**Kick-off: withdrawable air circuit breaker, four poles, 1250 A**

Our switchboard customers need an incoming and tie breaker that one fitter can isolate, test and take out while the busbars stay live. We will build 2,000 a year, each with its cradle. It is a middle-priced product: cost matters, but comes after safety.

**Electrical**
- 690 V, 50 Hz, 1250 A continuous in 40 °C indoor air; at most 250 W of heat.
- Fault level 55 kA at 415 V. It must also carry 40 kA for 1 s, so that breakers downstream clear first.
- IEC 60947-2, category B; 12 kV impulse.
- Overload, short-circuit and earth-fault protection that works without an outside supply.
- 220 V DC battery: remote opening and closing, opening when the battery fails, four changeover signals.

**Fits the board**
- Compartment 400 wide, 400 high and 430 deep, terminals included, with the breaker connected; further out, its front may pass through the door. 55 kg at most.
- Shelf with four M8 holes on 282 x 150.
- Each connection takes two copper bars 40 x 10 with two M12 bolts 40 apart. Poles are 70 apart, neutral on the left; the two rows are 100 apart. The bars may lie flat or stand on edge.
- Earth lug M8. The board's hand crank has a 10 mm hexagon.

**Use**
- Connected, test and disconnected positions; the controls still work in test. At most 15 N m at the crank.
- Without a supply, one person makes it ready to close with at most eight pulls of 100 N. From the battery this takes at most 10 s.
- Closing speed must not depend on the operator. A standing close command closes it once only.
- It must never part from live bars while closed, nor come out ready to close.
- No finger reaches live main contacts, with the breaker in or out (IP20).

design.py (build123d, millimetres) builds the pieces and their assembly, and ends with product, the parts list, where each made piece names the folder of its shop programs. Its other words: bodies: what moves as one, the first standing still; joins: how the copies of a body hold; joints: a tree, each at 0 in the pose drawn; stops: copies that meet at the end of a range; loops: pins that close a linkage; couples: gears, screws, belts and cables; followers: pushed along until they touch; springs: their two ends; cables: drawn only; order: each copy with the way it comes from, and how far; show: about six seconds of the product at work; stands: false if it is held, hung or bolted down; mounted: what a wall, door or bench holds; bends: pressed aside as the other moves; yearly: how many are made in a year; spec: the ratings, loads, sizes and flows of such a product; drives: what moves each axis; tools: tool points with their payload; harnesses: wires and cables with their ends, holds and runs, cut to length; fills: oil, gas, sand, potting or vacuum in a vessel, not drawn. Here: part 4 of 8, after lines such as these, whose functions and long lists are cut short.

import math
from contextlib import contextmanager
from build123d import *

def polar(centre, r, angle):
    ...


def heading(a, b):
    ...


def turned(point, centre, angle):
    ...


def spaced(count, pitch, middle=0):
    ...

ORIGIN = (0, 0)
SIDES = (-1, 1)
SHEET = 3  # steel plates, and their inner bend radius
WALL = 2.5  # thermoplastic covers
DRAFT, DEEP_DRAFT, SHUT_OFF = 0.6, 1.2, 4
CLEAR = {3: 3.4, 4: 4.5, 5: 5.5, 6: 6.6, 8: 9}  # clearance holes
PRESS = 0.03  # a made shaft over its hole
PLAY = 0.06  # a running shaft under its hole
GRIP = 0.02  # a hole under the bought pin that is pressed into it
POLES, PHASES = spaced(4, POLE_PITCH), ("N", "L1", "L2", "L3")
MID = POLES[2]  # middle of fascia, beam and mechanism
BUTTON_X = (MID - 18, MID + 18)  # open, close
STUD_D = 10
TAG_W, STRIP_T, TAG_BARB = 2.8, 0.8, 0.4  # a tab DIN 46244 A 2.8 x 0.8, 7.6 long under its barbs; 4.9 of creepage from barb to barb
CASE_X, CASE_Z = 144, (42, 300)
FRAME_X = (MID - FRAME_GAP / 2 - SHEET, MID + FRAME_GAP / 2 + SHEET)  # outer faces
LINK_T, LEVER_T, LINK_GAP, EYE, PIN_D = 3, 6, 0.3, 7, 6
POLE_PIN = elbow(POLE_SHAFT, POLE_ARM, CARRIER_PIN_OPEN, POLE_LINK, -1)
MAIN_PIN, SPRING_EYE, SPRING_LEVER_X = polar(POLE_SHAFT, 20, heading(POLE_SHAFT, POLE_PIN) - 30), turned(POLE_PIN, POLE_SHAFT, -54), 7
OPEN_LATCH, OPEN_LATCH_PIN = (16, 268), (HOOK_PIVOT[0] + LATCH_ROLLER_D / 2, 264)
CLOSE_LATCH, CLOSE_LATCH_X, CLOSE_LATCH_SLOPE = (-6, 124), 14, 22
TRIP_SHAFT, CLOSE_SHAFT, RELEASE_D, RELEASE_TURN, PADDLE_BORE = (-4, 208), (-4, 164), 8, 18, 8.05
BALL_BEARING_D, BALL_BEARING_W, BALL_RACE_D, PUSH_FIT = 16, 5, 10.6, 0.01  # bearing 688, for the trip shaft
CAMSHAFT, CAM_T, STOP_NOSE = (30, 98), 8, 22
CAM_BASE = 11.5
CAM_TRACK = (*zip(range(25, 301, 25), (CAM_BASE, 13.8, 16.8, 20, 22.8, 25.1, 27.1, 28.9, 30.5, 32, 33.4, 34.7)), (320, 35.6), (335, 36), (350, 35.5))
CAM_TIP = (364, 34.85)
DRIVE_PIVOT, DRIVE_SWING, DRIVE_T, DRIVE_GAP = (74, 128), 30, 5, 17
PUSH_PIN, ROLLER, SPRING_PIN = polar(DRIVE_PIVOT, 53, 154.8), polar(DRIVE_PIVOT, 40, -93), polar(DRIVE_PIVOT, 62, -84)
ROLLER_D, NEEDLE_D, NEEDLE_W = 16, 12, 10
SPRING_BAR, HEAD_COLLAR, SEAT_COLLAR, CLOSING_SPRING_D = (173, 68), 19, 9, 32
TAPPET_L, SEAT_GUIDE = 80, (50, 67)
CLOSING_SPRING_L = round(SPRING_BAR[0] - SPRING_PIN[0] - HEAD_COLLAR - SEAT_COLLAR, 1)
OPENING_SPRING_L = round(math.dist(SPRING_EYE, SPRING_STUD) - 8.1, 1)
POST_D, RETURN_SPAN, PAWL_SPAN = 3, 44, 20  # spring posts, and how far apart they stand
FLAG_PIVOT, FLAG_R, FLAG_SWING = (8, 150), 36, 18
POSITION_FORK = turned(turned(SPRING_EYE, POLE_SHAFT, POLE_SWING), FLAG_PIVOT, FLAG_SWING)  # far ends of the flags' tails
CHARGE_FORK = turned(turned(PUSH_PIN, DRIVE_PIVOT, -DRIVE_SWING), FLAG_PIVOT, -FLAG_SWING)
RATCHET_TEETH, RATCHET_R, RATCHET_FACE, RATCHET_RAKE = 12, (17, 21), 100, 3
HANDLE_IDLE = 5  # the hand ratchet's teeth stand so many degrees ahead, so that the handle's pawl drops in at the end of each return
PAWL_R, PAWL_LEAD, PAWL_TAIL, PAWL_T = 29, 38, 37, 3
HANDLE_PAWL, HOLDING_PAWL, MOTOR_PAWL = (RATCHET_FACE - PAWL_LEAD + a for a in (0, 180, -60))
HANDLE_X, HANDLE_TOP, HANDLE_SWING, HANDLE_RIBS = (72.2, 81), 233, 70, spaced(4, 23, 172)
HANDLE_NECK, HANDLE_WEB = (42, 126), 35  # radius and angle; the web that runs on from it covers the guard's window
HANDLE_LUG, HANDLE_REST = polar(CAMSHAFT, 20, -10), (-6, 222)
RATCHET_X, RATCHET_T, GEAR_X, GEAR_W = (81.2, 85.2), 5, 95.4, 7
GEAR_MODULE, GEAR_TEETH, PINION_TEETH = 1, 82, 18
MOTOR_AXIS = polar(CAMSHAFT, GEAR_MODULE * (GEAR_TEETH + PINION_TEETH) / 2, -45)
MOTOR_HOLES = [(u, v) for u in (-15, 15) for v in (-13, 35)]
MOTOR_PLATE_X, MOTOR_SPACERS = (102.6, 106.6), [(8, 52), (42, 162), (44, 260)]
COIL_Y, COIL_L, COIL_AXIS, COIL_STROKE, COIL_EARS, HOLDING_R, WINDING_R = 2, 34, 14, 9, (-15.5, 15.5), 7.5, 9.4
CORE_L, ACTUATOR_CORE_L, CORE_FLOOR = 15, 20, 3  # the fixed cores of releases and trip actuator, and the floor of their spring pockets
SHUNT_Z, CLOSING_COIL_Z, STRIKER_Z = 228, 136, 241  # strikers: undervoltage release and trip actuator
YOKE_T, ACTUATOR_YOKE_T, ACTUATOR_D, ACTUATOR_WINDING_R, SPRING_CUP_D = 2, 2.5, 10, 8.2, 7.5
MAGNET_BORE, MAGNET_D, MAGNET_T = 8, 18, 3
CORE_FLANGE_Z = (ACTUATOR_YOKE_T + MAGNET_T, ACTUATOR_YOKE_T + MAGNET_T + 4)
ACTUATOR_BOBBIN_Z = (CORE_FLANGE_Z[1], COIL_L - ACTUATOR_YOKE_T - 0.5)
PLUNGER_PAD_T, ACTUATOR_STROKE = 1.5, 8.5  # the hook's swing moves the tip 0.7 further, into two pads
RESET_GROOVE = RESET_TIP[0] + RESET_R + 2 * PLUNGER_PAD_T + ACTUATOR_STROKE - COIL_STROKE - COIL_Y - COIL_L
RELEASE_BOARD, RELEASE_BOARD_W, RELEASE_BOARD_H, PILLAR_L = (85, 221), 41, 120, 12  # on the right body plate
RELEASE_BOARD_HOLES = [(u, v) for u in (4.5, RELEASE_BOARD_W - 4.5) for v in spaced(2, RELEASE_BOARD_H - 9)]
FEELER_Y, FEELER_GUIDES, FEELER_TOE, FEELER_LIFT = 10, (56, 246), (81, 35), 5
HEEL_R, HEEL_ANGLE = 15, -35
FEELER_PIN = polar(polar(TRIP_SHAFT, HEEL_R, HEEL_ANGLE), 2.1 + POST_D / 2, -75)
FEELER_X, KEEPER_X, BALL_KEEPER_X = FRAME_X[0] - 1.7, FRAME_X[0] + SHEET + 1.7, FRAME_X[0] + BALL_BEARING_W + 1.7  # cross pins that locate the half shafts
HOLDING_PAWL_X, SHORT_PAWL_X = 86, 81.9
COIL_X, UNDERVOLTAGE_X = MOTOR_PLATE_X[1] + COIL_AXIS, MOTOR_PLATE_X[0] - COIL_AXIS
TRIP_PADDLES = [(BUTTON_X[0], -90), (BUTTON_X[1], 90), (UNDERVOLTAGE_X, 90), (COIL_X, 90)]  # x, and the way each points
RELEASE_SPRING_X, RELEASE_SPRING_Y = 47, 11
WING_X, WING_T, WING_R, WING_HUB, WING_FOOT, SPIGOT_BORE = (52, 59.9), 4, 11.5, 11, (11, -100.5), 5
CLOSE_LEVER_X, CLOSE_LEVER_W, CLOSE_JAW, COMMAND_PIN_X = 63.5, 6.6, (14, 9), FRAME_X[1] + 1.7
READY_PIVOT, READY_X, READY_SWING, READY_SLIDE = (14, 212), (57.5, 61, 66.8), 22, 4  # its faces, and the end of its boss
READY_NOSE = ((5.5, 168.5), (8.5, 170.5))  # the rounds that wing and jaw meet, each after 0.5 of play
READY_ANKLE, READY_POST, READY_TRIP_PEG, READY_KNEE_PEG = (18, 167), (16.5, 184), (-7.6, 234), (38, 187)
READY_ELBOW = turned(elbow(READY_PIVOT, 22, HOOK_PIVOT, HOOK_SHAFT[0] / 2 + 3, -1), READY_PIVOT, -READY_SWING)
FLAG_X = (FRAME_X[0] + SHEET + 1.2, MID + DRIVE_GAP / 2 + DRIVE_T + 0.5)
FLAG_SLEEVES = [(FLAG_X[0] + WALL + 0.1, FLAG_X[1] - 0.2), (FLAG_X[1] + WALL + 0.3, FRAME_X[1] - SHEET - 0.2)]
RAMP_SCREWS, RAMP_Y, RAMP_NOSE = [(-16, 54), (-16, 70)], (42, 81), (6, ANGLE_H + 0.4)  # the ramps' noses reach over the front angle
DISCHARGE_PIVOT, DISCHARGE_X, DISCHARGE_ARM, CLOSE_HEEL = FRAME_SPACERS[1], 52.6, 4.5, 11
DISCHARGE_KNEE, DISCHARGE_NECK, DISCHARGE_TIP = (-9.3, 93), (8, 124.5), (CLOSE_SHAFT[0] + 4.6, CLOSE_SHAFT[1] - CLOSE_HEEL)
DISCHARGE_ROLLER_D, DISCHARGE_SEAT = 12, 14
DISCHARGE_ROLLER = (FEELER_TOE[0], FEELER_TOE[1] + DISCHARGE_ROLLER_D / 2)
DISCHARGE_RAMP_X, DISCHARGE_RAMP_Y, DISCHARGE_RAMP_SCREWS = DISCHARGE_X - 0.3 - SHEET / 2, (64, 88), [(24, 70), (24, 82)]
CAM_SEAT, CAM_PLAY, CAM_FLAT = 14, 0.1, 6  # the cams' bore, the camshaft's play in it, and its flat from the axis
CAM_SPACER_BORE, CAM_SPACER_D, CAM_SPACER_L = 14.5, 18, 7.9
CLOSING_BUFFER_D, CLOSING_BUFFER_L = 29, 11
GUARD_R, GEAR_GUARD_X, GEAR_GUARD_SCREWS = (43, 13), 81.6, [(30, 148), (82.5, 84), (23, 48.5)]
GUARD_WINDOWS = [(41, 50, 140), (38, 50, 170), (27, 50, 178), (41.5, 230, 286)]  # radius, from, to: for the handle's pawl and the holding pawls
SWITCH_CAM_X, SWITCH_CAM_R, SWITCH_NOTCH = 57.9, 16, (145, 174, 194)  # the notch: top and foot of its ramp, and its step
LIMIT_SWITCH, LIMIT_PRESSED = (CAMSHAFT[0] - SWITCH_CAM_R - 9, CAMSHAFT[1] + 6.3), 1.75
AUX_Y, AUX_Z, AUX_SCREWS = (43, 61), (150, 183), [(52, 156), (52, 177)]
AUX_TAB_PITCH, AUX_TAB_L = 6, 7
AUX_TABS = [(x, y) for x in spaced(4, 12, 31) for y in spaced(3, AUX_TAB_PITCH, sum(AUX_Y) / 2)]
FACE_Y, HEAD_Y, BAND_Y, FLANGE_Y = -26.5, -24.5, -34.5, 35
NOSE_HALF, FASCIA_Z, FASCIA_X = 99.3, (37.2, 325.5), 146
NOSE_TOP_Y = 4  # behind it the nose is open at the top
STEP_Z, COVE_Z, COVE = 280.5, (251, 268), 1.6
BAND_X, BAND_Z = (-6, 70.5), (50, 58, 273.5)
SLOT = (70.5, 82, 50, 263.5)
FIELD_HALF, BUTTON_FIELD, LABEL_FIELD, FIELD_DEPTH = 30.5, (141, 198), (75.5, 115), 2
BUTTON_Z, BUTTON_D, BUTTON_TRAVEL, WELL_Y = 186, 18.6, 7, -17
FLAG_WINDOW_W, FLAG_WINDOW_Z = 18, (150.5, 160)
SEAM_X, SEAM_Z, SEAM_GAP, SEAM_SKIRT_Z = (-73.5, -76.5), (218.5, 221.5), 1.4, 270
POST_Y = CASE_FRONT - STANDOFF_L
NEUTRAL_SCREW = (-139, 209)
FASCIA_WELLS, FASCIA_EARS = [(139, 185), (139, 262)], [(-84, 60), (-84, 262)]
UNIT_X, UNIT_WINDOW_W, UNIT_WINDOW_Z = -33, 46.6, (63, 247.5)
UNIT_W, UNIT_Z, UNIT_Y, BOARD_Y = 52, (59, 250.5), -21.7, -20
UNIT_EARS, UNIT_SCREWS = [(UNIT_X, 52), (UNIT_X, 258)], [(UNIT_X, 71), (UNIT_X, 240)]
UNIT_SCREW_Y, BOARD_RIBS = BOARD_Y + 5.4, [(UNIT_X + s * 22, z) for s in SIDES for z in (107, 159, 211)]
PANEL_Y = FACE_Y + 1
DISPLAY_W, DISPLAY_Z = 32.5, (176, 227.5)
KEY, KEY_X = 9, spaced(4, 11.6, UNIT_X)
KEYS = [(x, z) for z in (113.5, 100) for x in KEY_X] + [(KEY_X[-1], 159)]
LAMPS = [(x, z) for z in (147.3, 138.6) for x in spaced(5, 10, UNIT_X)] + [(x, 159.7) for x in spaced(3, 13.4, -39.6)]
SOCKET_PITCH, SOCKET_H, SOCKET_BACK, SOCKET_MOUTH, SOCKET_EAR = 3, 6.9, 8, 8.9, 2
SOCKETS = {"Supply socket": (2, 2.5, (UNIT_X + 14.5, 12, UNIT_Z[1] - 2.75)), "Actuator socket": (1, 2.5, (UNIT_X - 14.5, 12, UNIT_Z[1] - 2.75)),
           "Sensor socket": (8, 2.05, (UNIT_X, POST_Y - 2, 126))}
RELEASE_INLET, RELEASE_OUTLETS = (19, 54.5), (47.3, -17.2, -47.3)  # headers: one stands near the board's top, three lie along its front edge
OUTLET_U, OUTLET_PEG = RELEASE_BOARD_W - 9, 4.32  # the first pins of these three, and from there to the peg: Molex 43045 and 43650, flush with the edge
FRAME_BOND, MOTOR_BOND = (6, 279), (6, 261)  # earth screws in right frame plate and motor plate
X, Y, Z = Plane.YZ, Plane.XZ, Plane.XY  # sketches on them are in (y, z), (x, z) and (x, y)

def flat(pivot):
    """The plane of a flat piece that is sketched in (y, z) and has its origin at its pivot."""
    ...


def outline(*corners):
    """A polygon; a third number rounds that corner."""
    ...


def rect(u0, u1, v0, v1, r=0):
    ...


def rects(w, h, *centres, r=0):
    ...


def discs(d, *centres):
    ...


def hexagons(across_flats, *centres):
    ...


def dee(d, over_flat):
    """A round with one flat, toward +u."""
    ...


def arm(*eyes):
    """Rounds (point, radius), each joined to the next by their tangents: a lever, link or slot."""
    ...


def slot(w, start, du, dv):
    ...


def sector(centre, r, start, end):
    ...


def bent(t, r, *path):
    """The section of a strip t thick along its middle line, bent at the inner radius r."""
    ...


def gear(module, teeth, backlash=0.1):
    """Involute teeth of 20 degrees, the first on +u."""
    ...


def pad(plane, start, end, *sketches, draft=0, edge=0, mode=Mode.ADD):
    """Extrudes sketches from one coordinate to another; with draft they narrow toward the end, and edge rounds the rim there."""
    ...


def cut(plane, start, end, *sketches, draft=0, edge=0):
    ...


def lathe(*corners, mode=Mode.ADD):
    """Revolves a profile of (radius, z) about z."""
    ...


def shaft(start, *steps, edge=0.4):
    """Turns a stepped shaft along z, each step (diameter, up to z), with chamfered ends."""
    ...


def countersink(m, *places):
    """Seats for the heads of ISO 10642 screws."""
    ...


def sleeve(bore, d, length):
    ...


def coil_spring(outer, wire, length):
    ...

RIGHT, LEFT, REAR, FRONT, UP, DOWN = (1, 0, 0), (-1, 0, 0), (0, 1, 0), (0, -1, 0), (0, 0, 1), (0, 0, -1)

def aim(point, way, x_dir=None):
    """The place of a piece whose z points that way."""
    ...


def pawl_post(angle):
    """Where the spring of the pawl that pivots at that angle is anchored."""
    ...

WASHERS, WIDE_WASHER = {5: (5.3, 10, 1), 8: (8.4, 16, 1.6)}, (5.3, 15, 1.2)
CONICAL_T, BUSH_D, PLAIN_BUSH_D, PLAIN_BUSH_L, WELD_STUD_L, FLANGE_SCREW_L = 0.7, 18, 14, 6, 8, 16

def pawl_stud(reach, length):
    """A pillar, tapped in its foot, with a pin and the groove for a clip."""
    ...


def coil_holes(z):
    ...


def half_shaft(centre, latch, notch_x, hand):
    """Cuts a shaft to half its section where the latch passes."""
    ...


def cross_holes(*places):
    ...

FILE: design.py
def make_trip_shaft():
    """Along z as along x in the mechanism, as are the next two."""
    with BuildPart() as part:
        shaft(FRAME_X[0] - 6, (RELEASE_D - PUSH_FIT, COIL_X + 6))
        half_shaft(TRIP_SHAFT, OPEN_LATCH, MID - LEVER_T / 2, 1)
        cross_holes(FEELER_X, BALL_KEEPER_X, RELEASE_SPRING_X, *[x for x, _ in TRIP_PADDLES])
    return part.part


def close_foot():
    return slot(WING_T, ORIGIN, *polar(ORIGIN, *WING_FOOT))


def make_close_shaft():
    """Its head has a wing for the ready bar, a foot for its stop and the discharge lever, and runs on the command shaft's spigot."""
    with BuildSketch() as head:
        add([discs(WING_HUB), rect(0, WING_R, -WING_T / 2, WING_T / 2, 0.5), close_foot()])
        fillet([v for v in head.vertices() if abs(math.hypot(v.X, v.Y) - WING_HUB / 2) < 0.01], 3)
    with BuildPart() as part:
        shaft(FRAME_X[0] - 6, (RELEASE_D - PLAY, WING_X[1]))
        pad(Z, *WING_X, head.sketch)
        cut(Z, *WING_X, discs(SPIGOT_BORE))
        half_shaft(CLOSE_SHAFT, CLOSE_LATCH, CLOSE_LATCH_X, -1)
        cross_holes(FEELER_X, KEEPER_X, RELEASE_SPRING_X)
    return part.part


def make_command_shaft():
    with BuildPart() as part:
        shaft(WING_X[0] + 2, (SPIGOT_BORE - 0.1, WING_X[1] + 0.5), (RELEASE_D - PLAY, COIL_X + 6))
        cross_holes(CLOSE_LEVER_X, COMMAND_PIN_X, COIL_X)
    return part.part


def paddle(*heel):
    """A hub with a blade."""
    with BuildPart() as part:
        for end in (-4, 4):
            pad(Z, 0, end, discs(13), outline((0, -2), (35, -2, 1), (35, 2, 1), (0, 2)), *heel, draft=DRAFT)
        cut(Z, -4, 4, discs(PADDLE_BORE))
        cut(Y, -9, 9, discs(POST_D))
    return part.part


def make_paddle():
    return paddle()


def make_trip_lever():
    """The open button's paddle, with a heel for the feeler."""
    return paddle(arm((ORIGIN, 3), (polar(ORIGIN, HEEL_R, HEEL_ANGLE + 90), 2)))


def make_close_lever():
    """The close button's paddle. Blade and jaw reach sideways over the head of the closing half shaft."""
    (tip, jaw), top, half = CLOSE_JAW, BUTTON_Z - CLOSE_SHAFT[1] + 5, CLOSE_LEVER_W / 2
    blade = outline((-2, jaw, 1), (tip, jaw, 0.5), (tip - 1, jaw + 3.2, 1), (1.6, jaw + 3.2, 0.5), (1.6, top, 1), (-2, top, 1))
    with BuildPart() as part:
        for end, reach in ((-half, BUTTON_X[1] - 3 - CLOSE_LEVER_X), (half, half)):
            pad(Z, 0, end, discs(13), rect(-2, 1.6, 0, jaw + 2), close_foot(), draft=DRAFT)
            pad(Z, 0, reach, blade, draft=DRAFT)
        cut(Z, -half, half, discs(PADDLE_BORE))
        cut(X, -9, 9, discs(POST_D))
    return part.part


def make_ready_bar():
    """Along z as along x in the mechanism. It hangs in a slot of the right plate; one peg lies on the trip actuator's paddle, the other over the toggle's knee."""
    left, right, boss = READY_X
    plane = flat(READY_PIVOT)
    with BuildPart() as part:
        pad(plane, right, left, arm((READY_TRIP_PEG, 2.5), (READY_PIVOT, 5)), arm((READY_PIVOT, 4.5), (READY_ELBOW, 3)), arm((READY_ELBOW, 2.8), (READY_KNEE_PEG, 3.5)),
            arm((READY_PIVOT, 4), (READY_ANKLE, 2.5)), draft=DRAFT)
        pad(plane, right, left - 3, arm(*[(p, 2) for p in READY_NOSE]), arm((READY_NOSE[1], 1.8), (READY_ANKLE, 1.8)), draft=DRAFT)
        pad(plane, left, BUTTON_X[1] - 2, discs(3.2, READY_TRIP_PEG), draft=DRAFT)
        pad(plane, left, MID + 1, discs(5, READY_KNEE_PEG), draft=DRAFT)
        pad(plane, right, boss, discs(9, READY_PIVOT), discs(POST_D, READY_POST), draft=DRAFT)
        cut(Z, boss - 6, boss, discs(4))
    return part.part


def make_discharge_lever():
    """A bell crank: as its roller rises, its tip turns the closing half shaft. The feeler holds the trip shaft meanwhile,
    so the closing spring runs down and the poles stay open."""
    with BuildPart() as part:
        pad(flat(DISCHARGE_PIVOT), 0, SHEET, discs(DISCHARGE_SEAT + 7, DISCHARGE_PIVOT),
            arm((DISCHARGE_PIVOT, 7), ((DISCHARGE_ROLLER[0] - 14, DISCHARGE_PIVOT[1] - 2), 5), (DISCHARGE_ROLLER, 5)),
            arm((DISCHARGE_PIVOT, DISCHARGE_ARM), (DISCHARGE_KNEE, DISCHARGE_ARM), (DISCHARGE_NECK, 2.6), (DISCHARGE_TIP, 2.5)))
        cut(flat(DISCHARGE_PIVOT), 0, SHEET, discs(DISCHARGE_SEAT, DISCHARGE_PIVOT), discs(5, DISCHARGE_ROLLER))
    return part.part


def make_discharge_hub():
    """Along z as along x in the mechanism; it turns on the lowest frame spacer."""
    left, right = FRAME_X[0] + SHEET + 0.15, FRAME_X[1] - SHEET - 0.15
    with BuildPart() as part:
        shaft(left, (DISCHARGE_SEAT + 2, DISCHARGE_X), (DISCHARGE_SEAT + PRESS, DISCHARGE_X + SHEET + 1), (DISCHARGE_SEAT - 0.5, right))
        cut(Z, left, right, discs(10.1))
    return part.part


def make_latch_pin():
    """The discharge roller's axle."""
    with BuildPart() as part:
        shaft(-2, (10, -0.1), (6 - PLAY, SHEET + 0.4), (5 + PRESS, 2 * SHEET - 0.2), edge=0.3)
    return part.part


def make_discharge_roller():
    with BuildPart() as part:
        shaft(-SHEET / 2, (DISCHARGE_ROLLER_D, SHEET / 2), edge=0.2)
        cut(Z, -SHEET, SHEET, discs(6))
    return part.part


def make_camshaft():
    """Along z as along x in the mechanism; one flat drives the cams, another the ratchets."""
    left, right = FRAME_X[0] + 2 * SHEET + 0.1, FRAME_X[1] - 2 * SHEET - 0.1
    with BuildPart() as part:
        shaft(FRAME_X[0] - 2, (12 - PLAY, left), (CAM_SEAT - CAM_PLAY, right), (12 - PLAY, GEAR_X - 0.1), (10 - PLAY, MOTOR_PLATE_X[0] + PLAIN_BUSH_L))
        cut(Z, left, right, rect(CAM_FLAT, CAM_SEAT, -5, 5))
        cut(Z, RATCHET_X[0], GEAR_X - 0.1, rect(5, 8, -5, 5))
    return part.part


def cam_bore(over=0):
    return dee(CAM_SEAT + over, CAM_SEAT / 2 + CAM_FLAT + PLAY / 2 + over)


def make_charging_cam():
    """Winds the spring with an even 7.5 N m up to 335 degrees, then falls, so that the spring turns it onto the latch with 2.8 N m."""
    rest = heading(CAMSHAFT, ROLLER)
    track = [polar(ORIGIN, r, rest - behind) for behind, r in (*CAM_TRACK, CAM_TIP)]
    foot = polar(ORIGIN, CAM_BASE, rest - 8)
    with BuildPart() as part:
        with BuildSketch():
            with BuildLine():
                Spline(*track)
                Line(track[-1], foot)
                ThreePointArc(foot, polar(ORIGIN, CAM_BASE, rest - 15), track[0])
            make_face()
            add(cam_bore(), mode=Mode.SUBTRACT)
        extrude(amount=CAM_T)
    return part.part


def make_stop_cam():
    with BuildPart() as part:
        pad(Z, 0, LEVER_T, arm((ORIGIN, 11), ((-STOP_NOSE, 0), 4)))
        cut(Z, 0, LEVER_T, cam_bore())
    return part.part


def make_cam_spacer():
    """Spacers and buffers fill the camshaft from bush to bush, so that no cam can wander."""
    return sleeve(CAM_SPACER_BORE, CAM_SPACER_D, CAM_SPACER_L)


def make_closing_buffer():
    """A ring of 95 Shore A under each cheek of the drive lever. The cheeks' saddles squeeze them 2.5 mm at the end of a closing stroke,
    and 4 mm when the whole spring runs down with nothing to close."""
    return sleeve(CAM_SEAT, CLOSING_BUFFER_D, CLOSING_BUFFER_L)


def make_switch_cam():
    """Keeps the switch pressed while the spring is wound. The plunger drops off the step 10 degrees after the charging cam's peak,
    whatever the switch's operating point, and the ramp presses it again as the breaker closes."""
    (top, foot, step), low = SWITCH_NOTCH, SWITCH_CAM_R - LIMIT_PRESSED
    with BuildSketch() as track:
        with BuildLine():
            rim = ThreePointArc(*(polar(ORIGIN, SWITCH_CAM_R, a) for a in (step, 0, top)))
            notch = ThreePointArc(*(polar(ORIGIN, low, a) for a in (foot, 180, step)))
            Line(rim @ 0, notch @ 1)
            ThreePointArc(rim @ 1, polar(ORIGIN, (SWITCH_CAM_R + low) / 2, (top + foot) / 2), notch @ 0)
        make_face()
    with BuildPart() as part:
        pad(Z, 0, LEVER_T, track.sketch)
        cut(Z, 0, LEVER_T, cam_bore(0.2))
        cut(Z, 0, LEVER_T - WALL, discs(2 * (low - 1.5)) - discs(CAM_SEAT + 2 * WALL), draft=DRAFT, edge=0.7)
    return part.part


def make_drive_lever():
    """Its saddle meets the closing buffer over 20 mm."""
    buffer, r = turned(CAMSHAFT, DRIVE_PIVOT, DRIVE_SWING), CLOSING_BUFFER_D / 2
    with BuildPart() as part:
        pad(flat(DRIVE_PIVOT), 0, DRIVE_T, arm((PUSH_PIN, 8.5), (DRIVE_PIVOT, 10), (ROLLER, 8.5), (SPRING_PIN, 7.5)),
            outline(ROLLER, buffer, (*polar(buffer, r + 4, DRIVE_SWING - 85), 2), polar(SPRING_PIN, 7, -100), SPRING_PIN))
        cut(flat(DRIVE_PIVOT), 0, DRIVE_T, discs(10, DRIVE_PIVOT, PUSH_PIN), discs(8 - GRIP, ROLLER, SPRING_PIN), discs(2 * r, buffer))
    return part.part


def make_push_pin():
    """Straightens the toggle; its thin end works the charge flag."""
    half, end, seat, r = DRIVE_GAP / 2 + DRIVE_T, FLAG_X[1] + WALL + 3 - MID, (10 + PRESS) / 2, PIN_D / 2
    with BuildPart() as part:
        lathe((0, -half), (seat - 0.4, -half), (seat, 0.4 - half), (seat, half), (r + 0.6, half), (r, half + 0.6), (r, end - 0.4), (r - 0.4, end), (0, end))
    return part.part


def make_cam_roller():
    """On a needle bearing; one runs on the cam, one on the tappet's nose."""
    half = DRIVE_GAP / 2 - 0.2
    with BuildPart() as part:
        shaft(-half, (ROLLER_D, half))
        cut(Z, -half, half, discs(NEEDLE_D - GRIP))
    return part.part


def make_tappet():
    """A flat nose that bears on the drive lever's roller, a collar, and the rod that slides in the seat; a washer on its end keeps it there."""
    nose, spigot, rod = DRIVE_GAP - 2, 21, 10 - PLAY
    roots = [(nose, HEAD_COLLAR - 3), (spigot, HEAD_COLLAR), (rod, HEAD_COLLAR + 3)]
    with BuildPart() as part:
        shaft(ROLLER_D / 2, (nose, HEAD_COLLAR - 3), (CLOSING_SPRING_D, HEAD_COLLAR), (spigot, HEAD_COLLAR + 3), (rod, TAPPET_L), edge=0.5)
        chamfer([e for e in part.edges().filter_by(GeomType.CIRCLE) if any(math.dist((2 * e.radius, e.arc_center.Z), p) < 0.01 for p in roots)], 0.6)
        cut(Z, TAPPET_L - 12, TAPPET_L, discs(5))
    return part.part


def make_spring_seat():
    """With tappet and spring it makes a closed cartridge, which goes in unloaded while the drive lever lies on its buffers."""
    with BuildPart() as part:
        shaft(-8, (22, SEAT_COLLAR - 3), (CLOSING_SPRING_D, SEAT_COLLAR), (20, SEAT_GUIDE[1]), edge=1.5)
        cut(Z, -8, SEAT_GUIDE[0], discs(WIDE_WASHER[1] + 1))
        cut(Z, *SEAT_GUIDE, discs(10))
        cut(X, -12, 12, discs(10))  # for the bar
    return part.part


def make_closing_spring():  # free length 108, 28 N/mm: 1230 N charged, 330 N discharged, 25 J; closing the poles takes 7 J and 640 N, friction aside
    return coil_spring(CLOSING_SPRING_D, 4.8, CLOSING_SPRING_L)


def make_opening_spring():  # pulls 45 N open, 150 N closed
    return coil_spring(14, 2, OPENING_SPRING_L)


def make_return_spring():  # pulls
    return coil_spring(5, 0.6, RETURN_SPAN - POST_D)


def make_handle_spring():  # pulls with 2.8 to 13 N
    return coil_spring(8, 0.8, RETURN_SPAN - POST_D)


def make_release_spring():  # pulls with 1.6 to 3.2 N: it turns both half shafts back, and is light enough for the releases
    return coil_spring(5, 0.5, TRIP_SHAFT[1] - CLOSE_SHAFT[1] - POST_D)


def make_pawl_spring():  # pulls
    return coil_spring(3, 0.3, PAWL_SPAN - POST_D)


def ratchet(t, missing=0, longer=0, ahead=0):
    """The first teeth may be missing, the next one longer by some degrees, and the rest set ahead."""
    step, (root, tip) = 360 / RATCHET_TEETH, RATCHET_R
    corners = []
    for k in range(RATCHET_TEETH):
        face = RATCHET_FACE + k * step - longer * (k == missing) + ahead * (k > missing)
        corners.append((*polar(ORIGIN, root, face), 0.5))
        if k >= missing:
            corners.append(polar(ORIGIN, tip, face + RATCHET_RAKE))
    with BuildPart() as part:
        pad(Z, 0, t, outline(*corners))
        cut(Z, 0, t, dee(12, 11.03))
    return part.part

def make_hand_ratchet():
    """The long last tooth takes the cam well over its peak; three are missing after it, so that the handle idles when the spring is charged."""
    return ratchet(RATCHET_X[1] - RATCHET_X[0], missing=3, longer=14, ahead=HANDLE_IDLE)


def make_motor_ratchet():
    """One for the holding pawl, one for the motor's."""
    return ratchet(RATCHET_T)


def make_pawl():
    """Drawn as it lies with its pivot at 0 degrees from the camshaft."""
    pivot = (PAWL_R, 0)
    with BuildPart() as part:
        pad(flat(pivot), 0, PAWL_T, arm((pivot, 5), ((PAWL_TAIL, 0), 2.5)),
            outline((*polar(ORIGIN, RATCHET_R[0] + 0.02, PAWL_LEAD), 0.6), polar(ORIGIN, RATCHET_R[1] + 1, PAWL_LEAD + 2),
                    (*polar(ORIGIN, PAWL_R, 24), 6), polar(pivot, 4.9, 45), polar(pivot, 4.9, 195), (*polar(ORIGIN, RATCHET_R[1] + 1.5, 14), 0)))
        cut(flat(pivot), 0, PAWL_T, discs(5.1, pivot), discs(1.5, (PAWL_TAIL, 0)))
    return part.part


def make_short_pawl():
    """The second holding pawl catches half a tooth after the first; it is drawn riding on a tooth's back."""
    pivot, face = (PAWL_R, 0), PAWL_LEAD + HANDLE_IDLE
    root = polar(ORIGIN, RATCHET_R[0], face)
    back = heading(root, polar(ORIGIN, RATCHET_R[1], face + RATCHET_RAKE - 360 / RATCHET_TEETH))
    tip = polar(root, 3.8, back)
    with BuildPart() as part:
        pad(flat(pivot), 0, PAWL_T, arm((pivot, 5), ((PAWL_TAIL, 0), 2.5)),
            outline((*tip, 0.5), (*polar(tip, 6, back + 68), 2), polar(pivot, 4.9, 50), polar(tip, 12, back + 6)))
        cut(flat(pivot), 0, PAWL_T, discs(5.1, pivot), discs(1.5, (PAWL_TAIL, 0)))
    return part.part


def make_pawl_pin():
    with BuildPart() as part:
        shaft(-GEAR_W, (5 + PRESS, PAWL_T + 0.3), (8, PAWL_T + 1.3), edge=0.3)
    return part.part


def make_pawl_stud():
    return pawl_stud(SHORT_PAWL_X - FRAME_X[1], HOLDING_PAWL_X + PAWL_T - SHORT_PAWL_X)


def make_handle():
    front, back, neck = HEAD_Y, HANDLE_REST[0] - STUD_D / 2, polar(CAMSHAFT, *HANDLE_NECK)
    t = HANDLE_X[1] - HANDLE_X[0]
    posts = polar(CAMSHAFT, PAWL_R, HANDLE_PAWL), pawl_post(HANDLE_PAWL)
    lever = outline((front, HANDLE_TOP, 1), (front, 152, 45), polar(polar(CAMSHAFT, 50, 126), 11, 216), polar(CAMSHAFT, 11, 216), CAMSHAFT,
                    (*polar(CAMSHAFT, 37, 48), 4), (*polar(CAMSHAFT, 42, 88), 10), (*polar(neck, 11, 36), 10), (back, 158, 8), (back, HANDLE_TOP, 2))
    with BuildSketch() as pockets:  # cored on the hidden side, between ribs and bosses
        offset(lever, -3)
        add([discs(18, CAMSHAFT), discs(10, posts[0]), discs(8, posts[1]), *[rect(front, CAMSHAFT[0] - 10, z, z + 2.5) for z in HANDLE_RIBS]], mode=Mode.SUBTRACT)
    with BuildPart() as part:
        pad(flat(CAMSHAFT), t, 0, lever, arm((CAMSHAFT, 11.2), (HANDLE_LUG, 3)), draft=DRAFT)
        pad(flat(CAMSHAFT), t, t - 1.7, sector(CAMSHAFT, *HANDLE_NECK, HANDLE_NECK[1] + HANDLE_WEB), draft=DRAFT)
        cut(flat(CAMSHAFT), t, 3, pockets.sketch, discs(6, polar(CAMSHAFT, 12, heading(CAMSHAFT, HANDLE_LUG))),
            discs(1.8, *[polar(CAMSHAFT, 8.6, a) for a in (30, 230, 270, 310)]), draft=DRAFT)
        cut(flat(CAMSHAFT), 0, t, discs(12.3, CAMSHAFT), discs(2.2, HANDLE_LUG), draft=DRAFT)
        cut(flat(CAMSHAFT), 0, t, discs(5, posts[0]), discs(POST_D, posts[1]))
    return part.part


def make_handle_stop():
    with BuildPart() as part:
        shaft(0, (STUD_D, 8.8))
        cut(Z, 0, 8.8, discs(5))
    return part.part


def make_output_gear():
    with BuildPart() as part:
        pad(Z, 0, GEAR_W, gear(GEAR_MODULE, GEAR_TEETH))
        cut(flat(CAMSHAFT), 0, GEAR_W, discs(PLAIN_BUSH_D, CAMSHAFT), discs(5, polar(CAMSHAFT, PAWL_R, MOTOR_PAWL)), discs(POST_D, pawl_post(MOTOR_PAWL)))
    return part.part


def make_motor_pinion():
    with BuildPart() as part:
        pad(Z, 0, GEAR_W, gear(GEAR_MODULE, PINION_TEETH))
        cut(Z, 0, GEAR_W, dee(8.05, 7.05))
    return part.part


def make_motor_case():
    """Worm gear motor 58 x 40, from its mounting face; the motor stands above the gearbox."""
    with BuildPart() as part:
        pad(Z, 0, 33, rect(-20, 20, -18, 40, 4))
        pad(Z, -1, 0, discs(13))
        pad(Y, 40, 92, discs(31.5, (0, 16.5)))
        pad(Y, 92, 98, rects(0.5, TAG_W, (-10, 16.5), (10, 16.5)), discs(10, (0, 16.5)))
        cut(Z, -1, 12, discs(8.05))
        cut(Z, 0, 7, discs(4, *MOTOR_HOLES))
    return part.part


def make_motor_shaft():
    with BuildPart() as part:
        pad(Z, -15, -3, dee(8, 7))
        pad(Z, -3, 12, discs(8))
    return part.part


def motor_screws():
    return [(MOTOR_AXIS[0] + u, MOTOR_AXIS[1] + v) for u, v in MOTOR_HOLES]


def make_motor_plate():
    """Camshaft and command shaft place it before its screws are tightened; the trip shaft passes clear through it."""
    t = MOTOR_PLATE_X[1] - MOTOR_PLATE_X[0]
    with BuildPart() as part:
        pad(Z, 0, t, outline((-2, 43, 5), (87, 43, 3), (87, 108, 5), (52, 135, 10), (52, 268, 5), (-2, 268, 5), (-13, 215, 10), (-15, 80, 10), (-2, 60, 10)))
        cut(Z, 0, t, discs(PLAIN_BUSH_D, CAMSHAFT), discs(13.2, MOTOR_AXIS), discs(CLEAR[8], TRIP_SHAFT), discs(RELEASE_D, CLOSE_SHAFT),
            discs(CLEAR[5], *MOTOR_SPACERS), discs(CLEAR[4], *motor_screws()), discs(4, MOTOR_BOND),
            discs(3, *coil_holes(SHUNT_Z), *coil_holes(CLOSING_COIL_Z), *coil_holes(STRIKER_Z), *GEAR_GUARD_SCREWS))
        countersink(4, *[aim((*p, 0), DOWN) for p in motor_screws()])
    return part.part


def make_gear_guard():
    """A cup over the spur stage, with a window for the ratchets and their pawls; along z as along x in the mechanism."""
    foot, wall, step = MOTOR_PLATE_X[0], 2, SLOT[1] + 2.6
    front = lambda over: rects(12 + 2 * over, 60, (CAMSHAFT[0] - GUARD_R[0] - 4, CAMSHAFT[1]))
    round_gears = lambda over: arm((CAMSHAFT, GUARD_R[0] + over), (MOTOR_AXIS, GUARD_R[1] + over))
    with BuildPart() as room:
        pad(Z, foot, GEAR_GUARD_X + wall, round_gears(0), draft=DRAFT, edge=0.5)
        cut(Z, GEAR_GUARD_X, step + wall, front(wall), draft=DRAFT)
    with BuildPart() as part:
        pad(Z, foot, GEAR_GUARD_X, round_gears(wall), draft=DRAFT)
        pad(Z, foot, foot - wall, *[arm((p, 4), (polar(p, 12, heading(p, CAMSHAFT)), 7)) for p in GEAR_GUARD_SCREWS])
        add(room.part, mode=Mode.SUBTRACT)
        cut(Z, GEAR_GUARD_X, step, front(0), draft=DRAFT)  # clears the wall of the handle's slot
        cut(Z, GEAR_GUARD_X, GEAR_GUARD_X + wall, discs(2 * RATCHET_R[1] + 3, CAMSHAFT), *[sector(CAMSHAFT, *w) for w in GUARD_WINDOWS])
        cut(Z, foot - wall, foot, discs(CLEAR[3], *GEAR_GUARD_SCREWS))
    return part.part


def make_motor_spacer():
    length = MOTOR_PLATE_X[0] - FRAME_X[1]
    with BuildPart() as part:
        pad(Z, 0, length, hexagons(8).rotate(Axis.Z, 30))
        cut(Z, 0, 10, discs(4))
        cut(Z, length - 10, length, discs(5))
    return part.part


def flag(start, low, high, *tail):
    """A curved blade behind its window, on an arm whose tail a pin of the mechanism leads."""
    pad(flat(FLAG_PIVOT), 0, WALL, arm((polar(FLAG_PIVOT, FLAG_R - 3.3, start + 38), 3), (FLAG_PIVOT, 4.5), *tail))
    cut(Z, 0, WALL, discs(4.2))
    sections = []
    for z in (low, 0, high):
        lean = abs(z) * math.tan(math.radians(DRAFT))
        with BuildSketch(Z.offset(z)) as section:
            add(sector(ORIGIN, FLAG_R - lean, start + 2 * lean, start + 45 - 2 * lean))
            Circle(FLAG_R - WALL + lean, mode=Mode.SUBTRACT)
        sections.append(section.sketch)
    loft(sections, ruled=True)


def make_position_flag():
    way = heading(SPRING_EYE, POSITION_FORK)
    with BuildPart() as part:
        flag(160, -1, 29, (SPRING_EYE, 5.5), (POSITION_FORK, 5.5))
        cut(flat(FLAG_PIVOT), 0, WALL, arm((polar(SPRING_EYE, -1.5, way), 3.1), (polar(POSITION_FORK, 9, way), 3.1)),
            sector(polar(POSITION_FORK, 2, way), 9, way - 90, way + 90))
    return part.part


def make_charge_flag():
    """The blade's weight keeps its tail under the push pin."""
    way = heading(PUSH_PIN, CHARGE_FORK)
    with BuildPart() as part:
        flag(160 - FLAG_SWING, -10, 17, *[(polar(p, PIN_D / 2 + 2, way - 90), 2) for p in (polar(PUSH_PIN, -8, way), CHARGE_FORK)])
    return part.part


def make_long_flag_sleeve():
    return sleeve(4.2, 6, FLAG_SLEEVES[0][1] - FLAG_SLEEVES[0][0])


def make_short_flag_sleeve():
    return sleeve(4.2, 6, FLAG_SLEEVES[1][1] - FLAG_SLEEVES[1][0])


def yoke(t, r, core_d, plunger_d):
    y = t / 2 - COIL_AXIS
    with BuildPart() as part:
        pad(X, -11, 11, bent(t, r, (10, t / 2), (y, t / 2), (y, COIL_L - t / 2), (10, COIL_L - t / 2)))
        pad(Y, -COIL_AXIS, t - COIL_AXIS, rects(40, 12, (0, COIL_L / 2), r=2))
        cut(Y, -COIL_AXIS, t - COIL_AXIS, discs(CLEAR[3], *[(u, COIL_L / 2) for u in COIL_EARS]))
        cut(Z, 0, t, discs(core_d))
        cut(Z, COIL_L - t, COIL_L, discs(plunger_d))
    return part.part


def make_coil_yoke():
    return yoke(YOKE_T, YOKE_T, 6, 8.2)


def make_actuator_yoke():
    """Its 55 mm2 carry the holding flux at 1.5 T."""
    return yoke(ACTUATOR_YOKE_T, 1.5, SPRING_CUP_D, ACTUATOR_D + 0.4)


def bobbin(start, end, d):
    bore, barrel = d / 2 + 0.05, d / 2 + 1.2
    with BuildPart() as part:
        lathe((bore, start + 0.05), (9.8, start + 0.2), (9.8, start + 1.1), (barrel, start + 1.2), (barrel, end - 1.2), (9.8, end - 1.1), (9.8, end - 0.2),
              (bore + end / 100, end - 0.05))
    return part.part


def winding(start, end, inner, outer):
    with BuildPart() as part:
        lathe((inner, start + 1.2), (outer, start + 1.2), (outer, end - 1.2), (inner, end - 1.2))
    return part.part


def make_coil_bobbin():
    return bobbin(YOKE_T, COIL_L - YOKE_T, 8)


def make_coil_winding():
    """Pulls the plunger with 18 N at the start of its stroke. Warm and at 70% of 220 V it still gives 9 N there, and 13 N after the run-up:
    230 N mm at the trip shaft, which needs 100."""
    return winding(YOKE_T, COIL_L - YOKE_T, 5.2, HOLDING_R)


def make_holding_winding():
    return winding(YOKE_T, COIL_L - YOKE_T, HOLDING_R, WINDING_R)


def make_actuator_bobbin():
    return bobbin(*ACTUATOR_BOBBIN_Z, ACTUATOR_D)


def make_actuator_winding():
    return winding(*ACTUATOR_BOBBIN_Z, ACTUATOR_D / 2 + 1.2, ACTUATOR_WINDING_R)


def make_holding_magnet():
    """Holds the trip actuator's plunger in against its spring, until a pulse in the winding turns the flux away."""
    return sleeve(MAGNET_BORE, MAGNET_D, MAGNET_T)


def make_spring_cup():
    """Centres magnet and core in the yoke, seats the spring and guides the plunger's pin; brass, so that no flux goes round the magnet."""
    with BuildPart() as part:
        shaft(0, (SPRING_CUP_D + PRESS, sum(CORE_FLANGE_Z) / 2 - 0.2), edge=0.2)
        cut(Z, 0, CORE_FLOOR, discs(3.2))
        cut(Z, CORE_FLOOR, CORE_FLANGE_Z[1], discs(5.6))
    return part.part


def make_actuator_plunger():
    """Its pads and clip lie behind the hook's reset pin."""
    return release_plunger(RESET_GROOVE, 2.2, ACTUATOR_CORE_L, (ACTUATOR_D, COIL_L + 0.5 + COIL_STROKE))


def make_release_board(pegs=True):
    """From its rear edge toward the front, and up from its middle. The pegs of the coils' headers have holes of their own."""
    with BuildPart() as part:
        pad(Z, 0, 1.6, rect(0, RELEASE_BOARD_W, -RELEASE_BOARD_H / 2, RELEASE_BOARD_H / 2, 2))
        cut(Z, 0, 1.6, discs(3.2, *RELEASE_BOARD_HOLES), *[discs(3, (OUTLET_U + OUTLET_PEG, v)) for v in RELEASE_OUTLETS if pegs])
    return part.part


def make_coil_core():
    with BuildPart() as part:
        shaft(0, (6 + PRESS, YOKE_T), (8, CORE_L), edge=0.2)
        cut(Z, 0, CORE_L, discs(3.2))
        cut(Z, CORE_FLOOR, CORE_L, discs(5.6))
    return part.part


def make_actuator_core():
    """Its flange lies on the magnet, and gathers the flux into the ring face that holds the plunger."""
    low, high = CORE_FLANGE_Z
    with BuildPart() as part:
        shaft(low, (MAGNET_D, high), (ACTUATOR_D, ACTUATOR_CORE_L), edge=0.2)
        cut(Z, low, ACTUATOR_CORE_L, discs(5.6))
        cut(Z, low, (low + high) / 2, discs(SPRING_CUP_D + 0.1))
    return part.part


def release_plunger(groove, tip, core, *body):
    with BuildPart() as part:
        shaft(-groove - tip, (3, -groove - 0.65), (2.3, -groove), (3, core + COIL_STROKE), *body, (8, COIL_L + 3.9 + COIL_STROKE), edge=0.3)
    return part.part


def make_coil_plunger():
    """Its pin strikes as the coil pulls in; its back end strikes as the coil lets go."""
    return release_plunger(PLUNGER_PAD_T, 3.9 - PLUNGER_PAD_T, CORE_L)


def make_plunger_pad():
    """Takes the plunger's blow off its clip; it is stretched over the plunger's pin."""
    return sleeve(2.7, 10, PLUNGER_PAD_T)


def make_plunger_spring():  # presses with 1 N, and 2.7 N pulled in
    return coil_spring(5, 0.4, CORE_L - CORE_FLOOR + COIL_STROKE)


def make_striker_spring():  # presses with 14 N while the undervoltage coil holds it in, and 4.6 N at the stroke's end, where the warm coil pulls 11 N at 80%
    return coil_spring(5.2, 0.6, CORE_L - CORE_FLOOR)


def make_actuator_spring():  # presses with 22 N, and 13 N as the latch passes: 390 N mm at the trip shaft, which needs 200 at 66 kA and 320 at the peak
    return coil_spring(5.3, 0.7, ACTUATOR_CORE_L - CORE_FLOOR)


def make_feeler():
    """Rides over the cradle's ramp and holds the trip shaft turned while it does."""
    (toe_y, toe_z), top = FEELER_TOE, FEELER_GUIDES[1] + 7
    with BuildPart() as part:
        pad(Z, -SHEET / 2, SHEET / 2, outline(
            (FEELER_Y - 6.5, 43, 3), (toe_y - 10, 43), (toe_y, toe_z - 0.8, 2), (toe_y + 5, 43), (toe_y + 5, 54, 2), (FEELER_Y + 6.5, 60, 5),
            (FEELER_Y + 6.5, top, 3), (FEELER_Y - 6.5, top, 3)))
        cut(Z, -SHEET, SHEET, *[slot(6.2, (FEELER_Y, z), 0, -FEELER_LIFT) for z in FEELER_GUIDES], discs(POST_D, FEELER_PIN))
    return part.part


def make_auxiliary_switch():
    """Four changeovers in one block, from the face that lies on the body plate."""
    with BuildPart() as part:
        pad(X, 0, 60, rect(*AUX_Y, *AUX_Z, 1.5))
        pad(Z, AUX_Z[0] - AUX_TAB_L, AUX_Z[0], rects(4.8, 0.5, *AUX_TABS))
        cut(X, 0, 8, discs(3, *AUX_SCREWS))
        cut(Y, AUX_Y[1] - 10.5, AUX_Y[1], discs(5.1, (POLES[0] + CASE_X, POLE_PIN[1])))
    return part.part


def make_auxiliary_plunger():
    with BuildPart() as part:
        lathe((0, 0), (2.5, 0, 2), (2.5, -13), (0, -13))
    return part.part


# ---------------------------------------------------------------- fascia and trip unit
def front_profile(*corners):
    """The fascia seen from the side, with the shallow cove that runs across it."""
    face = min(y for y, *_ in corners)
    r = ((COVE_Z[1] - COVE_Z[0]) ** 2 / 4 + COVE ** 2) / (2 * COVE)
    with BuildSketch() as sketch:
        add(outline(*corners))
        with Locations((face + COVE - r, sum(COVE_Z) / 2)):
            Circle(r, mode=Mode.SUBTRACT)
    return sketch.sketch


def nose(wall):
    """The fascia's nose and its raised band as one solid, smaller all round by wall."""
    (low, high), face, head, band = FASCIA_Z, FACE_Y + wall, HEAD_Y + wall, BAND_Y + wall
    left, right = MID - NOSE_HALF + wall, MID + NOSE_HALF - wall
    lean = (FLANGE_Y - FACE_Y) * math.tan(math.radians(DEEP_DRAFT if wall else DRAFT))
    with BuildPart() as raised:
        pad(X, BAND_X[0] - 5, BAND_X[1], front_profile((head, BAND_Z[0] + wall / 2 - 2), (band, BAND_Z[1] + wall / 2, 4), (band, BAND_Z[2] - wall / 2, 1.5),
                                                       (head, STEP_Z - wall / 2)))
        pad(Z, low, high, outline((BAND_X[0] + wall - 4, head), (BAND_X[0] + wall - 4, face), (BAND_X[0] + wall, face, 4), (BAND_X[0] + wall + 3, band, 6 - wall),
                                  (BAND_X[1] - wall - 1.5, band, 1.5), (BAND_X[1] - wall, face), (BAND_X[1] - wall, head)), mode=Mode.INTERSECT)
    with BuildPart() as part:
        pad(X, left, right, front_profile((FLANGE_Y + wall, low + wall), (face, low + wall + lean, wall / 2), (face, STEP_Z - 2 - wall / 2), (head, STEP_Z - wall / 2),
                                          (head, high - wall - lean, 1), (FLANGE_Y + wall, high - wall)))
        pad(Z, low, high, outline((left, FLANGE_Y + wall), (left + lean, face, 1.5), (right - lean, face, 1.5), (right, FLANGE_Y + wall)), mode=Mode.INTERSECT)
        add(raised.part)
    return part.part


def seam(shift, low, high):
    return [(SEAM_X[0] + shift, low), (SEAM_X[0] + shift, SEAM_Z[0] + shift * 0.4, 1.5), (SEAM_X[1] + shift, SEAM_Z[1] + shift * 0.4, 1.5), (SEAM_X[1] + shift, high)]


def cover_tray(way):
    """The flat part of a cover, from the seam to the body's side, with a skirt all round."""
    (low, high), x = FASCIA_Z, way * FASCIA_X
    pad(Y, POST_Y, FLANGE_Y, outline(*seam(way * SEAM_GAP / 2, low - 0.2, high + 0.2), (x, high + 0.2, 2), (x, low - 0.2, 2)), draft=DRAFT)
    cut(Y, POST_Y, FLANGE_Y + WALL, outline(*seam(way * (SEAM_GAP / 2 + 2), low + 2, high - 2), (x - 2 * way, high - 2), (x - 2 * way, low + 2)),
        rect(SEAM_X[1] - 5, SEAM_X[1] + 5, SEAM_SKIRT_Z, high - 2), draft=DRAFT)  # the seam's skirt ends under the control plug's wires


def screw_wells(*centres):
    """Each is tied to the skirt beside it."""
    pad(Y, FLANGE_Y + WALL, POST_Y, discs(9.6, *centres), rects(3, 7.2, *[(math.copysign(FASCIA_X - 3, x), z) for x, z in centres]), draft=DRAFT)
    cut(Y, FLANGE_Y, POST_Y - WALL, discs(6.4, *centres), draft=DRAFT)
    cut(Y, FLANGE_Y, POST_Y, discs(CLEAR[3], *centres))


def make_fascia():
    buttons = [(x, BUTTON_Z) for x in BUTTON_X]
    field, (left, right, low, high) = BAND_Y + FIELD_DEPTH, SLOT
    with BuildPart() as part:
        cover_tray(1)
        add(nose(0))
        add(nose(WALL), mode=Mode.SUBTRACT)
        cut(Y, POST_Y, NOSE_TOP_Y, rects(2 * (NOSE_HALF - WALL - 1), 4 * WALL, (MID, FASCIA_Z[1])), draft=DEEP_DRAFT)
        for z in (BUTTON_FIELD, LABEL_FIELD):
            pad(Y, BAND_Y + WALL, field + WALL, rect(MID - FIELD_HALF - 1, MID + FIELD_HALF + 2.5, z[0] - 1, z[1] + 1), draft=20)
            cut(Y, BAND_Y, field, rect(MID - FIELD_HALF, MID + FIELD_HALF, *z, 1.2), draft=20)
        pad(Y, FACE_Y + 2, -12, rect(left, right + 2, low + 0.5, high + 2), draft=DRAFT)  # the handle's slot is walled at its right and its top
        cut(Y, BAND_Y, -11, rect(left - 0.25, right + 0.1, low, high), draft=DRAFT)
        pad(Y, field + WALL, WELL_Y + 2, discs(BUTTON_D + 4.6, *buttons), draft=DRAFT)
        cut(Y, field, WELL_Y, discs(BUTTON_D + 0.6, *buttons), draft=DRAFT)
        cut(Y, WELL_Y, WELL_Y + 2, discs(6.1, *buttons))
        cut(Y, field, field + WALL, *[rect(x - FLAG_WINDOW_W / 2, x + FLAG_WINDOW_W / 2, *FLAG_WINDOW_Z) for x in BUTTON_X])
        cut(Y, FACE_Y, FACE_Y + WALL, rect(UNIT_X - UNIT_WINDOW_W / 2, UNIT_X + UNIT_WINDOW_W / 2, *UNIT_WINDOW_Z))
        for (x, z), edge in zip(FASCIA_EARS, SEAM_X):  # under the neutral cover
            pad(Y, POST_Y, POST_Y - WALL, outline((edge + 2, z - 8), (x - 5, z - 8, 4), (x - 5, z + 8, 4), (edge + 2, z + 8)))
        cut(Y, POST_Y, POST_Y - WALL, discs(CLEAR[3], *FASCIA_EARS))
        cut(Y, POST_Y, RAMP_NOSE[0] - 2, rects(SHEET + 4, 10, *[(x, FASCIA_Z[0]) for x in (FEELER_X, DISCHARGE_RAMP_X)]), draft=DRAFT)  # for the ramps
        screw_wells(*FASCIA_WELLS)
    return part.part


def make_neutral_cover():
    with BuildPart() as part:
        cover_tray(-1)
        cut(Y, POST_Y, POST_Y - WALL - 0.1, rects(30, 16.4, *FASCIA_EARS), draft=DRAFT)  # keys over the fascia's ears
        screw_wells(NEUTRAL_SCREW)
    return part.part


def make_button(grooved=True):
    """From its face inward: a cup, and a stem with a groove for the clip behind the well."""
    face = BAND_Y + FIELD_DEPTH
    r, skirt, groove, end = BUTTON_D / 2, WELL_Y - BUTTON_TRAVEL - face, WELL_Y + 2 - face, TRIP_SHAFT[0] - 2.1 - face
    with BuildPart() as part:
        lathe((0, 0), (r - 0.15, 0, 0.8), (r, skirt), (r - 1.6, skirt), (r - 1.7, 2), (3, 2), (2.7, end, 1), (0, end))
        if grooved:
            lathe((2, groove), (4, groove), (4, groove + 0.75), (2, groove + 0.75), mode=Mode.SUBTRACT)
    return part.part


def make_button_spring():  # presses
    return coil_spring(10, 0.7, WELL_Y - BAND_Y - FIELD_DEPTH - 2)


def unit_outline(inset):
    return rect(UNIT_X - UNIT_W / 2 + inset, UNIT_X + UNIT_W / 2 - inset, UNIT_Z[0] + inset, UNIT_Z[1] - inset, 4 - inset)


def socket_width(name):
    return SOCKET_PITCH * SOCKETS[name][0] + 3.9


def socket_place(name):
    """The sensors' socket looks to the rear, the other two look up."""
    return aim(SOCKETS[name][2], *((REAR, RIGHT) if name == "Sensor socket" else (UP, REAR)))


def socket_window(name):
    with BuildPart() as part:
        pad(Z, 0, 3, rects(socket_width(name) + 2 * SOCKET_EAR + 0.1, SOCKET_H + 0.1), draft=-DRAFT)
    return socket_place(name) * part.part


def make_socket(name):
    """From the wall's inner face: two stops lie there, and the barbs of two ears catch outside."""
    half, wall = socket_width(name) / 2, SOCKETS[name][1]
    ear = half + SOCKET_EAR
    side = [(half, SOCKET_MOUTH), (ear, SOCKET_MOUTH), (ear, wall + 3), (ear + 0.6, wall), (ear, wall), (ear, 0.4), (ear - 0.8, 0.4),
            (ear - 0.8, SOCKET_MOUTH - 1.2), (half, SOCKET_MOUTH - 1.2)]
    with BuildPart() as part:
        pad(Z, -SOCKET_BACK, SOCKET_MOUTH, rects(2 * half, SOCKET_H))
        pad(Z, -1.2, 0, rects(2 * ear + 2, 4))
        pad(Y, -2, 2, *[outline(*[(s * u, v) for u, v in side]) for s in SIDES])
        cut(Z, SOCKET_MOUTH - 6, SOCKET_MOUTH, rects(2.6, 2.6, *[(u, v) for u in spaced(SOCKETS[name][0], SOCKET_PITCH) for v in spaced(2, SOCKET_PITCH)]))
    return part.part


def make_unit_case():
    """Its two screw wells run into the end walls."""
    r, ends = 5.6, [(z, edge, s) for (_, z), edge, s in zip(UNIT_SCREWS, UNIT_Z, SIDES)]
    wells = [outline((UNIT_X - r, edge - s), (UNIT_X + r, edge - s), (UNIT_X + r, z - s * r, 5), (UNIT_X - r, z - s * r, 5)) for z, edge, s in ends]
    with BuildPart() as part:
        pad(Y, UNIT_Y, POST_Y, unit_outline(0), draft=DRAFT)
        pad(Y, POST_Y - WALL, POST_Y, arm((UNIT_EARS[0], 6), (UNIT_EARS[1], 6)))
        cut(Y, UNIT_Y, POST_Y - 2, unit_outline(2), draft=1, edge=0.6)
        pad(Y, POST_Y - 2, BOARD_Y + 1.6, *wells, draft=DRAFT)
        pad(Y, POST_Y - 2, BOARD_Y + 1.6, rects(6, 2.4, *BOARD_RIBS), draft=DRAFT)  # they bear the board behind the keys
        cut(Y, POST_Y, UNIT_SCREW_Y, *[slot(7.8, (UNIT_X, z), 0, edge - 6.2 * s - z) for z, edge, s in ends], draft=DRAFT, edge=0.5)
        cut(Y, BOARD_Y, POST_Y, discs(CLEAR[3], *UNIT_SCREWS, *UNIT_EARS))
        add([socket_window(name) for name in SOCKETS], mode=Mode.SUBTRACT)
    return part.part

def make_unit_panel():
    half, behind = UNIT_WINDOW_W / 2 - 0.2, PANEL_Y + 2
    with BuildPart() as part:
        pad(Y, UNIT_Y, UNIT_Y - 2, unit_outline(0))
        pad(Y, UNIT_Y - 2, PANEL_Y, rect(UNIT_X - half, UNIT_X + half, UNIT_WINDOW_Z[0] + 0.2, UNIT_WINDOW_Z[1] - 0.2))
        cut(Y, UNIT_Y, behind + 0.8, unit_outline(2))
        pad(Y, behind, BOARD_Y, discs(8, *UNIT_SCREWS), draft=DRAFT)
        pad(Y, BOARD_Y, BOARD_Y + 1.5, discs(5.4, *UNIT_SCREWS))
        cut(Y, PANEL_Y + 1, BOARD_Y + 2, discs(2.3, *UNIT_SCREWS))
        cut(Y, PANEL_Y, PANEL_Y + 0.3, rects(DISPLAY_W + 5.5, DISPLAY_Z[1] - DISPLAY_Z[0] + 5.5, (UNIT_X, sum(DISPLAY_Z) / 2), r=1.5),
            rects(16, 8, *[(UNIT_X + s * 14, 86) for s in SIDES], r=0.5))  # the display's bezel, and two rating fields
        cut(Y, PANEL_Y, UNIT_Y, rect(UNIT_X - DISPLAY_W / 2, UNIT_X + DISPLAY_W / 2, *DISPLAY_Z), rects(KEY + 0.2, KEY + 0.2, *KEYS, r=0.8), rects(3, 1.6, *LAMPS))
    return part.part


def make_unit_board():
    with BuildPart() as part:
        pad(flat((UNIT_X, UNIT_Z[0])), 0, 1.6, unit_outline(2.4))
        cut(flat((UNIT_X, UNIT_Z[0])), 0, 1.6, discs(5.6, *UNIT_SCREWS))
    return part.part


def make_display():
    h = DISPLAY_Z[1] - DISPLAY_Z[0]
    with BuildPart() as part:
        pad(Z, 0, 2.6, rects(DISPLAY_W + 5, h + 6))
        pad(Z, 2.6, BOARD_Y - PANEL_Y - 0.4, rects(DISPLAY_W - 0.2, h - 0.2))
    return part.part


def make_key():
    """A rubber key whose hollow skirt stands on the board."""
    with BuildPart() as part:
        pad(Z, 0, 2.6, rects(KEY + 2, KEY + 2, r=1))
        pad(Z, 2.6, BOARD_Y - PANEL_Y + 0.3, rects(KEY, KEY, r=0.7), draft=DRAFT)
        cut(Z, 0, 1.8, rects(KEY, KEY, r=1))
        pad(Z, 1.8, 0.8, discs(4))
    return part.part
